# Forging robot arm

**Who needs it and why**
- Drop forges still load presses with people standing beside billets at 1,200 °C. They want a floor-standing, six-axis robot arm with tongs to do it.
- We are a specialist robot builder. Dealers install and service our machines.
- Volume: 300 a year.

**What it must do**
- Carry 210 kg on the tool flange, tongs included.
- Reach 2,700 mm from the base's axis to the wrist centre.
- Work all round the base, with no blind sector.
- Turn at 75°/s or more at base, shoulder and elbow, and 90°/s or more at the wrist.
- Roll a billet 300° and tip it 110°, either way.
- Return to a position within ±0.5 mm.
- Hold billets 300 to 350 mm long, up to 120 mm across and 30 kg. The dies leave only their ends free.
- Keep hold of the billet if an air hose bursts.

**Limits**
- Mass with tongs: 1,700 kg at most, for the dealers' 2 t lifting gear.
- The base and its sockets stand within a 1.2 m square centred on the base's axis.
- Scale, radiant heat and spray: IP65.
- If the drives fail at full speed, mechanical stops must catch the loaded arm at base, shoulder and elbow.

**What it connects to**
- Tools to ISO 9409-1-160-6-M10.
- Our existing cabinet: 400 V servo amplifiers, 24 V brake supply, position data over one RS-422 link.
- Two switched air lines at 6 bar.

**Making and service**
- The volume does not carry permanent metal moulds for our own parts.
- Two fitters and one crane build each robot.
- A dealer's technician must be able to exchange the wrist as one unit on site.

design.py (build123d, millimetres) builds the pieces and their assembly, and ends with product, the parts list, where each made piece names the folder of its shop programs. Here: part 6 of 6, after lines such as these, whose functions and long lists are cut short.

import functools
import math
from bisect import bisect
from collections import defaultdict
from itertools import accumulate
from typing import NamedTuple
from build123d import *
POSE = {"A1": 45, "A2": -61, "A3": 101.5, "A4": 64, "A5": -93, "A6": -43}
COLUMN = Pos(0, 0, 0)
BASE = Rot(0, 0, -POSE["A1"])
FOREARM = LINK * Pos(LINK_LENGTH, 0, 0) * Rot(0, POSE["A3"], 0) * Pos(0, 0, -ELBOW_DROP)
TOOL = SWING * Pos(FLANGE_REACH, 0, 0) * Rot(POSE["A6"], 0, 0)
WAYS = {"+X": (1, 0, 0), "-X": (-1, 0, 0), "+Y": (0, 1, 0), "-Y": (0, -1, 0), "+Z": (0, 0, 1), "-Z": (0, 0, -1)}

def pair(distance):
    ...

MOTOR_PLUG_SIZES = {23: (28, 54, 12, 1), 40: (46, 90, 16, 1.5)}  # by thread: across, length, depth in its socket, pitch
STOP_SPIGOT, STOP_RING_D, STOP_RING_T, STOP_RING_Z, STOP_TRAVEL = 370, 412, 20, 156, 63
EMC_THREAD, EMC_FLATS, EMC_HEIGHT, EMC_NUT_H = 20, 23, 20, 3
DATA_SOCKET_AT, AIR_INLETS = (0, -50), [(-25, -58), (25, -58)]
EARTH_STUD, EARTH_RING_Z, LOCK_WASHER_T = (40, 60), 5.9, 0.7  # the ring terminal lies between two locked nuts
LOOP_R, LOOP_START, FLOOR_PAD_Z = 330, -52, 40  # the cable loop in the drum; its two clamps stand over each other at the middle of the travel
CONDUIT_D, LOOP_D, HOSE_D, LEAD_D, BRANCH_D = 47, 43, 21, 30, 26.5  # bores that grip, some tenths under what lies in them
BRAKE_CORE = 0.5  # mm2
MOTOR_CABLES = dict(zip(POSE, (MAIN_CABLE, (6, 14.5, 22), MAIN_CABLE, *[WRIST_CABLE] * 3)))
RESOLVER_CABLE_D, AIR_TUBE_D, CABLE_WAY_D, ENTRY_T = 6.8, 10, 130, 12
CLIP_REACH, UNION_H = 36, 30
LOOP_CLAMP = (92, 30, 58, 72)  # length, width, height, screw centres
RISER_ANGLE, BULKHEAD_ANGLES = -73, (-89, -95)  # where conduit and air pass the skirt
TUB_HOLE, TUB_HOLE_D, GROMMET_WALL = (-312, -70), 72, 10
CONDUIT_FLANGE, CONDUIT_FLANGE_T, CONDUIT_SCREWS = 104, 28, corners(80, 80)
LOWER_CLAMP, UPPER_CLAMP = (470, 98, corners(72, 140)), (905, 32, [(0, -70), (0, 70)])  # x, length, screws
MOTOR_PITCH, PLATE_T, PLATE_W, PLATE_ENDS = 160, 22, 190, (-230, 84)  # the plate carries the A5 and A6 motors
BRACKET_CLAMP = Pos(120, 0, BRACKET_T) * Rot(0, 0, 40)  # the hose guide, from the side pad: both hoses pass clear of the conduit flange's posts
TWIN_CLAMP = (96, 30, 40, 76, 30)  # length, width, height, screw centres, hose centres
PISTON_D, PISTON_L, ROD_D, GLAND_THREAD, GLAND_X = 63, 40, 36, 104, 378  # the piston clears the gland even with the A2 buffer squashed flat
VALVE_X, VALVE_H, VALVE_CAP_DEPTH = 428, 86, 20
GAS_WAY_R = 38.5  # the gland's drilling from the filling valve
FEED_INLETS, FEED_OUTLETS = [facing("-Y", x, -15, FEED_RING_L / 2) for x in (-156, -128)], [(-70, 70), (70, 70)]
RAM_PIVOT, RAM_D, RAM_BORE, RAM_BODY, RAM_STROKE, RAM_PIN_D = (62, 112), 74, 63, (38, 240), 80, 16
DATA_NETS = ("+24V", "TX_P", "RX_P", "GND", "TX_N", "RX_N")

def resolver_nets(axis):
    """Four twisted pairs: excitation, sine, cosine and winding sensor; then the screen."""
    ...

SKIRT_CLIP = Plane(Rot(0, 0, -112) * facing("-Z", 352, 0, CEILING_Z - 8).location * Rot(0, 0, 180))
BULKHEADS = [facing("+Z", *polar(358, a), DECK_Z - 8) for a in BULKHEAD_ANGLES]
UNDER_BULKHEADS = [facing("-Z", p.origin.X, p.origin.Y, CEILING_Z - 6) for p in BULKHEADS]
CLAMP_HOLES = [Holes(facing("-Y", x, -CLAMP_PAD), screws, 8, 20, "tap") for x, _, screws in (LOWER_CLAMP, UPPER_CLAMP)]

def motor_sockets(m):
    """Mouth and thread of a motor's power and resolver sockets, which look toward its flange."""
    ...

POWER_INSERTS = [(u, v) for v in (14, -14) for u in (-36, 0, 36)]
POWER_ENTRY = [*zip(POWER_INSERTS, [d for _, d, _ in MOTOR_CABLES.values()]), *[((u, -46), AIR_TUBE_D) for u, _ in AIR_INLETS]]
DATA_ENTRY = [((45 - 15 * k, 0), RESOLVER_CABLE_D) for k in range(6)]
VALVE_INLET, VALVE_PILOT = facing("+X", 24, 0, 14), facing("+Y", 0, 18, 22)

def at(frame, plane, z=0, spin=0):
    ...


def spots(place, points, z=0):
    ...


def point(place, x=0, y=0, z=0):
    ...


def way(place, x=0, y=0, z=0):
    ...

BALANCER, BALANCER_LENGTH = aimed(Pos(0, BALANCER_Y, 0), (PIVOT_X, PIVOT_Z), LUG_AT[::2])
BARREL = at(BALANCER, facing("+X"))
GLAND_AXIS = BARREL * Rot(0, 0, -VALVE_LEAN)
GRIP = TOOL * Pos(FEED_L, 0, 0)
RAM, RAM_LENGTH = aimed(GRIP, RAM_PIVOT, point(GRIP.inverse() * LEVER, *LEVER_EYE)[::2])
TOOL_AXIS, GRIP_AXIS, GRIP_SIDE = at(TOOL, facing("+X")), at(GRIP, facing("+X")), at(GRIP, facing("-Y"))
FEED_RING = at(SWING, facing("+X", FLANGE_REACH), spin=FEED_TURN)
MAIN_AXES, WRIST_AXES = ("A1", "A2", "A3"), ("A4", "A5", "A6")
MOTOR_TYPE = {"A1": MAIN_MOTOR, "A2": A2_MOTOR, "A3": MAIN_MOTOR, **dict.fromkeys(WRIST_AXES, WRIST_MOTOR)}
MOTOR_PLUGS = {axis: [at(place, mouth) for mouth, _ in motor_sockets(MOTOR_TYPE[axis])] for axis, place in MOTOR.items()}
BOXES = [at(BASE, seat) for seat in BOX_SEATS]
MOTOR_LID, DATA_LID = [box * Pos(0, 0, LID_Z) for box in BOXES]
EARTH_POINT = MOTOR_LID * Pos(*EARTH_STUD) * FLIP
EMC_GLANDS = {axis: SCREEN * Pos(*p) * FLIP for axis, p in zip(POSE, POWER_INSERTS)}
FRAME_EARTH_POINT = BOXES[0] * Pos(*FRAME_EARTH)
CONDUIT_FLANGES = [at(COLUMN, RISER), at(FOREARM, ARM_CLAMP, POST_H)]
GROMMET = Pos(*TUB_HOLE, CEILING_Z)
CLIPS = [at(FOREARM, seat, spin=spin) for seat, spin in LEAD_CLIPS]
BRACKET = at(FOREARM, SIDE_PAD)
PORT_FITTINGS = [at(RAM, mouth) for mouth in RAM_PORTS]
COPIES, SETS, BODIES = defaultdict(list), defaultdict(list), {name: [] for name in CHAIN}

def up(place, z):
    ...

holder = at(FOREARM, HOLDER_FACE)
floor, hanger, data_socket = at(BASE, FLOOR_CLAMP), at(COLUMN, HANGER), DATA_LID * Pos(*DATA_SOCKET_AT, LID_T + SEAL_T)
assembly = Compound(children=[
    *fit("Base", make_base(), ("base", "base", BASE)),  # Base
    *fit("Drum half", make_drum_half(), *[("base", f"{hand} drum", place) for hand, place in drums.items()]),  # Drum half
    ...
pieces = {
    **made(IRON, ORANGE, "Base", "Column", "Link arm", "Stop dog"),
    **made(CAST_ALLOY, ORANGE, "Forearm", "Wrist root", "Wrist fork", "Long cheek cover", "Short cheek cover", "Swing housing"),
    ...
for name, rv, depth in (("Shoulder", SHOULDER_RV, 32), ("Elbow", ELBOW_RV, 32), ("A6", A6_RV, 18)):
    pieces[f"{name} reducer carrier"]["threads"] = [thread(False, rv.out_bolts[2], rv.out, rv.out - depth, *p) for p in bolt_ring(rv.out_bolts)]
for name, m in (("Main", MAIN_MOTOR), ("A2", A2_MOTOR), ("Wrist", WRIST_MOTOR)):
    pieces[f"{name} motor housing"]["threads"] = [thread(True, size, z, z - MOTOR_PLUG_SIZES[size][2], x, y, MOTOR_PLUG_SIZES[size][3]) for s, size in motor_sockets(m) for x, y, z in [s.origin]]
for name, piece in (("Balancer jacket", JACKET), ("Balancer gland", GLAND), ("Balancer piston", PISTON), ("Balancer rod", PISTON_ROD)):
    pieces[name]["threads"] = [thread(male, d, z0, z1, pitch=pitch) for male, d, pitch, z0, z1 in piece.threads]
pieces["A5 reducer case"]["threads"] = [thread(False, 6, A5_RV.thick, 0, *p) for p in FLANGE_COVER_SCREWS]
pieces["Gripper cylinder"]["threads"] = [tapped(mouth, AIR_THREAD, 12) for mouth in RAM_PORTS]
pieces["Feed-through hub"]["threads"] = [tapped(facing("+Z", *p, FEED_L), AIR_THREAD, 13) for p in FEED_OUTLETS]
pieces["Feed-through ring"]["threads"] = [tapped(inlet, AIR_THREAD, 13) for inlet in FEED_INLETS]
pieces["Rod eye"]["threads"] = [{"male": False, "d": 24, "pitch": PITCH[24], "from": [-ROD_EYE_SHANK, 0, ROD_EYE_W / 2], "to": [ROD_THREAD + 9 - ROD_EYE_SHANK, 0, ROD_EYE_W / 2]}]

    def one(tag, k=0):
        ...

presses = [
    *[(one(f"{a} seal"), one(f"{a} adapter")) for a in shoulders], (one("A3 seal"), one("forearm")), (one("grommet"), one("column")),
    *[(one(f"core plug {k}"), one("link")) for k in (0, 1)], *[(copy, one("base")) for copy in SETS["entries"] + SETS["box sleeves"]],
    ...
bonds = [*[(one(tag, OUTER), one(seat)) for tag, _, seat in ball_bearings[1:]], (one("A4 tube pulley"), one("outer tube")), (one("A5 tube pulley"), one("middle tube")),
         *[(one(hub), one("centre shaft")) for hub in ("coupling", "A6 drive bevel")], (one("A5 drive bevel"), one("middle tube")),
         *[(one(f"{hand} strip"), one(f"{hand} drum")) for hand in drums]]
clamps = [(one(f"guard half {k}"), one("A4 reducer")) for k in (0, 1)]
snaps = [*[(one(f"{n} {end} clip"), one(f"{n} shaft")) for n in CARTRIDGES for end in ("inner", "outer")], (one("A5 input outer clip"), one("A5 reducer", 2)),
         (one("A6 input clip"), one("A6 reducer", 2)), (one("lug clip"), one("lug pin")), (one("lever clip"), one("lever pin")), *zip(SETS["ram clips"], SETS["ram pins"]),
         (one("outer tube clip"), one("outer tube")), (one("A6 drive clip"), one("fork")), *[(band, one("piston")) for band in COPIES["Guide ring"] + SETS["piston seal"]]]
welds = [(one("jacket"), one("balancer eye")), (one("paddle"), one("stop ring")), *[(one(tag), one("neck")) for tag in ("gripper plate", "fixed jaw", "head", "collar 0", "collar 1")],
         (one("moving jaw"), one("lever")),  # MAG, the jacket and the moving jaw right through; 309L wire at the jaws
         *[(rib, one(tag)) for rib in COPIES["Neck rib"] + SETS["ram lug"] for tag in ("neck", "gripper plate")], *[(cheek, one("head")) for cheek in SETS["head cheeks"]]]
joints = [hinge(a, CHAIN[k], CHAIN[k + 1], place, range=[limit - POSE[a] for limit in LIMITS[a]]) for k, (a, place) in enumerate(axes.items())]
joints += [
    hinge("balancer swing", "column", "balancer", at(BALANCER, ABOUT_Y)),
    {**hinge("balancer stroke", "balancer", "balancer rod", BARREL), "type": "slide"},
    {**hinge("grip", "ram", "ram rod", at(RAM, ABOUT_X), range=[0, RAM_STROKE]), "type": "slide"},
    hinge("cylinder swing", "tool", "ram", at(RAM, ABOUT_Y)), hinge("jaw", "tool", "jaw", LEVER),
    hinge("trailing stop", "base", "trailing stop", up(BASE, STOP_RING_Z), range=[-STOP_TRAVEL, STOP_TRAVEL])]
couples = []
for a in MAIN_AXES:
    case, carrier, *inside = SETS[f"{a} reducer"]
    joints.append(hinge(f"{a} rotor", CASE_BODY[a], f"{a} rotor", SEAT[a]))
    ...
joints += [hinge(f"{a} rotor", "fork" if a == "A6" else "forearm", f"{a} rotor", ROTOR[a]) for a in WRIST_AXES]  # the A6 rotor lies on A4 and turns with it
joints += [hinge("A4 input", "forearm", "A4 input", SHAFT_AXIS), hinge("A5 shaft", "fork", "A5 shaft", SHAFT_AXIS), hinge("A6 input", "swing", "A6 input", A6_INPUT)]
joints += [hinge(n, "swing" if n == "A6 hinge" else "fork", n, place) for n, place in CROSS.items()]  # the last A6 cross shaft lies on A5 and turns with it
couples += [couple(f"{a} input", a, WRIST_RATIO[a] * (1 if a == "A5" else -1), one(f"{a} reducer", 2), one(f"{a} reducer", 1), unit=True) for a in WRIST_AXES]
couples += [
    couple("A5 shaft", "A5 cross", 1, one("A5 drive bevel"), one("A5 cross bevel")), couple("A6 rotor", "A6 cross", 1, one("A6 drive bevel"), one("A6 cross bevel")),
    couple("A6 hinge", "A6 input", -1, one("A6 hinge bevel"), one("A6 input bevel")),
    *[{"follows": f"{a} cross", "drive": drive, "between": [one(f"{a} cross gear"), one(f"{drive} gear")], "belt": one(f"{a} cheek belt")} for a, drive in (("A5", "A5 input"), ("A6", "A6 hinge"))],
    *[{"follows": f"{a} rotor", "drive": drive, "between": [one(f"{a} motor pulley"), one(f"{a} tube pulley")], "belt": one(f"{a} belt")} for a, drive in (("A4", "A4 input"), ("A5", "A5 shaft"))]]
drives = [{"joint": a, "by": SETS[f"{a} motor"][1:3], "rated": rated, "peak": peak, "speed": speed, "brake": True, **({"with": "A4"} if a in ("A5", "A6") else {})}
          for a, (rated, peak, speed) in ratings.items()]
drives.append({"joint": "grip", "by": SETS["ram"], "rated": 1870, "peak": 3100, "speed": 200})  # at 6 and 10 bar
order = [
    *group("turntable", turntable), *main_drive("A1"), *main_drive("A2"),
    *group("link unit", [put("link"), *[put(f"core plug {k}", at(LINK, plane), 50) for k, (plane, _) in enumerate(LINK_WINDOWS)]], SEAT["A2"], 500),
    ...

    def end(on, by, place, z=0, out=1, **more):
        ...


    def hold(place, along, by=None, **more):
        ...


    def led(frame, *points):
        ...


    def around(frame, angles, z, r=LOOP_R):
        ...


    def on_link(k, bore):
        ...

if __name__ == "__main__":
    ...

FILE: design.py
    def motor_cable(a):
        size, d, amps = MOTOR_CABLES[a]
        cores = [(f"{a} U", "brown", amps), (f"{a} V", "black", amps), ("PE", "green-yellow", 0),
                 (f"{a} BRAKE+", f"red {BRAKE_CORE} mm2", 1), (f"{a} BRAKE-", f"blue {BRAKE_CORE} mm2", 1), (f"{a} W", "grey", amps)]
        return {"kind": f"4x{size:g} + 2x{BRAKE_CORE} screened robot cable 600 V", "d": d, "from": f"{a} supply", "to": f"{a} power",
                "cores": [[net, str(pin), str(pin), *rest] for pin, (net, *rest) in enumerate(cores, 1)]}

    def resolver_cable(k, a):
        return {"kind": "8x0.25 screened twisted-pair robot cable", "d": RESOLVER_CABLE_D, "from": f"{a} reader", "to": f"{a} resolver",
                "cores": [[net, str(pin), str(pin), colour, 0.05] for pin, (net, colour) in enumerate(zip(resolver_nets(k), (*PAIR_COLOURS, "black")), 1)]}

    PAIR_COLOURS = ("white", "brown", "green", "yellow", "grey", "pink", "blue", "red")  # DIN 47100; a screen's drain wire is sleeved black
    AIR_LINES, CONDUIT = ("close", "open"), "conduit 36"
    PLUG_POLES, CLAMP_SPAN = {"power": 6, "resolver": 12}, UPPER_CLAMP[0] - LOWER_CLAMP[0] + 2
    BOX_ENDS = [*[f"{a} supply" for a in POSE], *[f"{line} inlet" for line in AIR_LINES]], [f"{a} reader" for a in POSE]
    BOX_RUNS = (239, 215, 191, 225, 205, 185, 265, 230), (190, 195, 204, 220, 235, 253)
    SCREENED = {f"{a} supply": (41, f"{a} screen") for a in POSE}
    SHOULDER_BOW = [(270, -400, 580), (470, -510, 880)]
    cable_set = {
        "name": "Cable set", "after": one("A6 plugs", 1),
        "ends": {
            **{f"{a} supply": end(one("power socket"), "spring", p, -6, -1, row=way(p, 1), pitch=5.5, after=one("screen screws")) for a, p in zip(POSE, spots(MOTOR_LID, POWER_INSERTS))},
            **{f"{a} reader": {"board": one("board"), "ref": f"J{k}", "keyed": "axis number on a sleeve"} for k, a in enumerate(POSE, 1)},
            **{f"{a} {what}": end(one(f"{a} motor"), f"M{size} {PLUG_POLES[what]}", place, MOTOR_PLUG_SIZES[size][1], drawn=drawn, keyed="length and axis number")
               for a in POSE for what, (_, size), place, drawn in zip(PLUG_POLES, motor_sockets(MOTOR_TYPE[a]), MOTOR_PLUGS[a], SETS[f"{a} plugs"])},
            **{f"{line} inlet": end(one("air inlets", k), "fitting", MOTOR_LID * Pos(*AIR_INLETS[k]), -12, -1) for k, line in enumerate(AIR_LINES)},
            **{f"{line} union": end(one("drum unions", k), "fitting", at(COLUMN, UNDER_BULKHEADS[k]), UNION_H) for k, line in enumerate(AIR_LINES)}},

        "holds": {
            "power": hold(BASE * Pos(-272, -195, 140), (0.65, -0.7, -0.25)), "data": hold(BASE * Pos(-312, 0, 130), (0.25, -1, -0.35)),
            **{f"{a} screen": hold(up(place, EMC_HEIGHT / 2), WAYS["+Z"], one(f"{a} gland")) for a, place in EMC_GLANDS.items()},
            "root": hold(BASE * Rot(0, 0, -125) * Pos(LOOP_R, 0, 95), (0, 1, -0.2)),
            "floor": hold(up(floor, LOOP_CLAMP[2] / 2), WAYS["+Y"], one("floor cap"), after=one("floor clamp screws")),
            "hanger": hold(up(hanger, LOOP_CLAMP[2] / 2), WAYS["+Y"], one("hanger cap"), after=one("hanger screws")),
            "tub": hold(up(GROMMET, GROMMET_WALL / 2), WAYS["+Z"], one("grommet")),
            "riser": hold(up(CONDUIT_FLANGES[0], CONDUIT_FLANGE_T / 2), WAYS["+Z"], one("riser flange 1"), after=one("riser screws")), "lower": on_link(0, 0), "upper": on_link(1, 0),
            "elbow": hold(up(CONDUIT_FLANGES[1], CONDUIT_FLANGE_T / 2), WAYS["-Z"], one("arm flange 1"), after=one("arm flange screws")),
            **{tag: hold(p * Pos(CLIP_REACH, 0, d / 2 + 3), WAYS["+Y"], one(tag))
               for tag, p, d in (("lead clip 0", CLIPS[0], LEAD_D), ("lead clip 1", CLIPS[1], LEAD_D), ("skirt clip", SKIRT_CLIP.location, BRANCH_D))}},
        "runs": [
            *[[name, *SCREENED.get(name, ()), length, *led(box * Pos(*p), (0, 0, 12), (0, 0, -ENTRY_T - 8)), breakout]
              for box, ends, holes, lengths, breakout in zip(BOXES, BOX_ENDS, (POWER_ENTRY, DATA_ENTRY), BOX_RUNS, ("power", "data")) for name, (p, _), length in zip(ends, holes, lengths)],
            {"via": ["power", 123, "root"], "cover": "ties"}, {"via": ["data", 318, *led(BASE, (-280, -130, 90)), "root"], "cover": "ties"},
            {"via": ["root", 440, *around(BASE, (-105, -87, -69), 66), "floor"], "cover": "ties"},
            {"via": ["floor", 1500, *around(BASE, range(-33, 63, 19), 68), *around(BASE, [84], 209), *around(BASE, (62, 39, 16), 350), "hanger"], "cover": "sleeve"},
            {"via": ["hanger", 165, "riser"], "cover": "ties"},
            *[["hanger", length, *around(COLUMN, [a + 12], 285, 352), f"{line} union"] for line, a, length in zip(AIR_LINES, BULKHEAD_ANGLES, (285, 315))],
            {"via": ["hanger", 342, *around(COLUMN, (-74, -93), 340, 300), "skirt clip", 375, *around(COLUMN, [-150], 300, 318), "tub"], "cover": "sleeve"},
            *[["tub", length, f"A1 {what}"] for what, length in zip(PLUG_POLES, (330, 315))],
            *[["tub", length, *led(COLUMN, (-280, 20, 570), (-140, 165, z - 50), (40, 185, z), (150, 200, z)), f"A2 {what}"] for what, length, z in zip(PLUG_POLES, (930, 985), (730, 770))],
            {"via": ["riser", 960, *led(COLUMN, *SHOULDER_BOW), "lower", CLAMP_SPAN, "upper"], "cover": CONDUIT},
            {"via": ["upper", 1045, *led(COLUMN, (885, -510, 1722), (975, -590, 1845), (1110, -610, 1876), (1235, -530, 1800), (1265, -360, 1690)), "elbow"], "cover": CONDUIT},
            {"via": ["elbow", 545, *led(FOREARM, (292, -135, 185), (235, -118, 245), (140, -122, 262), (40, -130, 280)), "lead clip 0",
                     425, *led(FOREARM, (-195, 0, 350)), "lead clip 1"], "cover": "grey sleeve"},
            *[["lead clip 1", length, f"A3 {what}"] for what, length in zip(PLUG_POLES, (305, 265))],
            *[["lead clip 1", length, *led(FOREARM, (x, 150, z)), f"{a} {what}"]
              for a, (length, x, z) in zip(WRIST_AXES, ((555, -195, 10 - MOTOR_PITCH), (345, -225, 120), (425, -225, 10))) for what in PLUG_POLES]],
        "cables": [*map(motor_cable, POSE), *[resolver_cable(k, a) for k, a in enumerate(POSE, 1)],
                   *[{"kind": "PU air hose", "d": AIR_TUBE_D, "from": f"{line} inlet", "to": f"{line} union"} for line in AIR_LINES]]}
    data_lead = {
        "name": "Data lead", "after": one("board screws", 3),
        "ends": {"board": {"board": one("board"), "ref": "J7"}, "socket": end(one("data socket"), "solder", DATA_LID * Pos(*DATA_SOCKET_AT), -6, -1, row=way(DATA_LID, 1), pitch=2.5)},
        "runs": [{"via": ["board", 175, *led(DATA_LID, (62, 25, -48), (62, -25, -40), (20, -50, -30)), "socket"], "cover": "twisted"}],
        "wires": [[net, f"board.{pin}", f"socket.{pin}", f"AWG22 {colour}", 0.5] for pin, (net, colour) in enumerate(zip(DATA_NETS, PAIR_COLOURS), 1)]}
    earth_lead = {  # from the power socket's frame, which joins the six motors' PE contacts
        "name": "Earth lead", "after": one("earth nut 0"),
        "ends": {"socket": end(one("power socket"), "spring", MOTOR_LID * Pos(-45, 25), -9, -1),
                 "stud": {"on": one("earth stud"), "by": "ring M6", "at": point(EARTH_POINT, z=EARTH_RING_Z), "out": way(MOTOR_LID, -1), "row": way(EARTH_POINT, z=1)}},
        "runs": [["socket", 100, *led(MOTOR_LID, (-38, 48, -32), (-12, 60, -14)), "stud"]], "wires": [["PE", "socket.1", "stud.1", "4 mm2 green-yellow"]]}
    frame_lead = {
        "name": "Frame earth lead", "after": one("lid gaskets"),
        "ends": {"socket": end(one("power socket"), "spring", MOTOR_LID * Pos(-18, 26), -9, -1),
                 "screw": {"on": one("frame screw"), "by": "ring M6", "at": point(FRAME_EARTH_POINT, z=LOCK_WASHER_T), "out": way(MOTOR_LID, -1), "row": way(MOTOR_LID, z=1)}},
        "runs": [["socket", 190, *led(BOXES[0], (-40, 45, 35), (-62, 55, 14), (-30, 76, 8)), "screw"]], "wires": [["PE", "socket.1", "screw.1", "4 mm2 green-yellow"]]}
    harnesses = [cable_set, data_lead, earth_lead, frame_lead]
    for k, line in enumerate(AIR_LINES):
        shift, inlet = Pos(-30 * k, 0, 0), at(FEED_RING, FEED_INLETS[k])
        bore = Pos(*pair(TWIN_CLAMP[4])[1 - k], TWIN_CLAMP[2] / 2)
        harnesses += [
            {"name": f"Arm hose {line}", "after": one("clamp halves 1"),
             "ends": {"skirt": end(one("skirt unions", k), "fitting", at(COLUMN, BULKHEADS[k]), UNION_H), "gripper": end(one("inlet unions", k), "fitting", inlet, UNION_H)},
             "holds": {"lower": on_link(0, 1 + k), "upper": on_link(1, 1 + k), "holder": hold(holder * bore, WAYS["+Y"], one("hose clamp"))},
             "runs": [{"via": ["skirt", 1000 + 20 * k, *led(shift * Pos(-45, 0, 15), *SHOULDER_BOW), "lower", CLAMP_SPAN, "upper"], "cover": "braid"},
                      {"via": ["upper", 1275 - 15 * k, *led(shift, (800, -480, 1866), (850, -440, 2060), (980, -370, 2230), (1200, -240, 2290)), "holder"], "cover": "grey braid"},
                      {"via": ["holder", 2200 + 25 * k,
                               *led(BRACKET * BRACKET_CLAMP * bore, (8, 210, -15), (0, 40, 0), (0, -40, 0)),
                               *led(shift, (1340, -260, 1200), (1440, -280, 820), (1600, -300, 660)), point(inlet, z=330), "gripper"], "cover": "white braid"}],
             "cables": [{"kind": "black rubber air hose", "d": HOSE_D, "from": "skirt", "to": "gripper"}]},
            {"name": f"Cylinder hose {line}",
             "ends": {"plate": end(one("outlet unions", k), "fitting", GRIP_AXIS * Pos(*FEED_OUTLETS[k]), UNION_H),
                      "cylinder": end(one("port fittings", k), "fitting", at(PORT_FITTINGS[k], VALVE_INLET))},
             "runs": [{"via": ["plate", 330, *led(GRIP, *[(135, -100, 90), (100, -125, 150)] * (k == 0)), "cylinder"], "cover": "grey braid"}],
             "cables": [{"kind": "PTFE air hose", "d": 8, "from": "plate", "to": "cylinder"}]}]
    harnesses.append({"name": "Pilot hose", "ends": {name: end(one("port fittings", k), "fitting", at(PORT_FITTINGS[k], VALVE_PILOT)) for k, name in enumerate(("valve", "tee"))},
                      "runs": [["valve", 148, "tee"]], "cables": [{"kind": "PTFE air hose", "d": 4, "from": "valve", "to": "tee"}]})

    product = {
        "name": "Six-axis forging robot", "yearly": 300, "pieces": pieces, "bodies": BODIES,
        "joins": [[*p, kind] for kind, pairs in (("press", presses), ("glue", bonds), ("clamp", clamps), ("snap", snaps), ("weld", welds)) for p in pairs],
        "joints": joints, "couples": couples, "drives": drives,
        "stops": [*[{"joint": "grip", "at": end, "between": SETS["ram"]} for end in (0, RAM_STROKE)],
                  *[{"joint": "trailing stop", "at": end, "between": [one(f"A1 buffer {k}"), one("base")]} for k, end in enumerate((-STOP_TRAVEL, STOP_TRAVEL))]],
        "followers": [{"joint": "trailing stop", "between": [one(f"A1 buffer {k}"), one("dog")], "pushed": True} for k in (0, 1)],
        "loops": [{"between": ["balancer rod", "link"], "at": point(BALANCER, BALANCER_LENGTH), "axis": [0, 1, 0]},
                  {"between": ["ram rod", "jaw"], "at": point(RAM, RAM_LENGTH), "axis": way(RAM, y=1)}],
        "tools": [{"on": one("tool flange"), "at": point(TOOL), "payload_kg": 210}],
        "harnesses": harnesses, "order": order,
        "show": [{"move": {"A2": 12, "A3": -8, "A6": -12}, "seconds": 1}, {"move": {"grip": 45}, "seconds": 0.5},
                 {"move": {"A2": -25, "A3": -5, "A4": -30, "A5": 45, "A6": 15}, "seconds": 1.2},
                 {"move": {"A1": 80, "A2": 5, "A3": -25, "A4": -64, "A5": 72, "A6": 43}, "seconds": 1.5}, {"move": {"grip": 0}, "seconds": 0.5},
                 {"move": {a: 0 for a in POSE}, "seconds": 1.8}],
        "stands": False, "mounted": SETS["base"],
        "spec": {"grams": 1267000 + 45000, "volts": 400, "ip": 65, "mates": [[one("tool flange"), "PCD 160"]],  # the robot, and an estimate for the gripper
                 "flows": [{"of": "nitrogen", "bar": 215, "bore": 4,  # from the filling valve to the room round the counterbalance's rod
                            "in": point(GLAND_AXIS, y=GAS_WAY_R, z=VALVE_X - 6), "out": point(BARREL, y=(PISTON_D + ROD_D) / 4, z=GLAND_X - 10)}],
                 "loads": [{"on": one("tool flange"), "newtons": 2060, "way": [0, 0, -1], "at": point(TOOL)}]}}
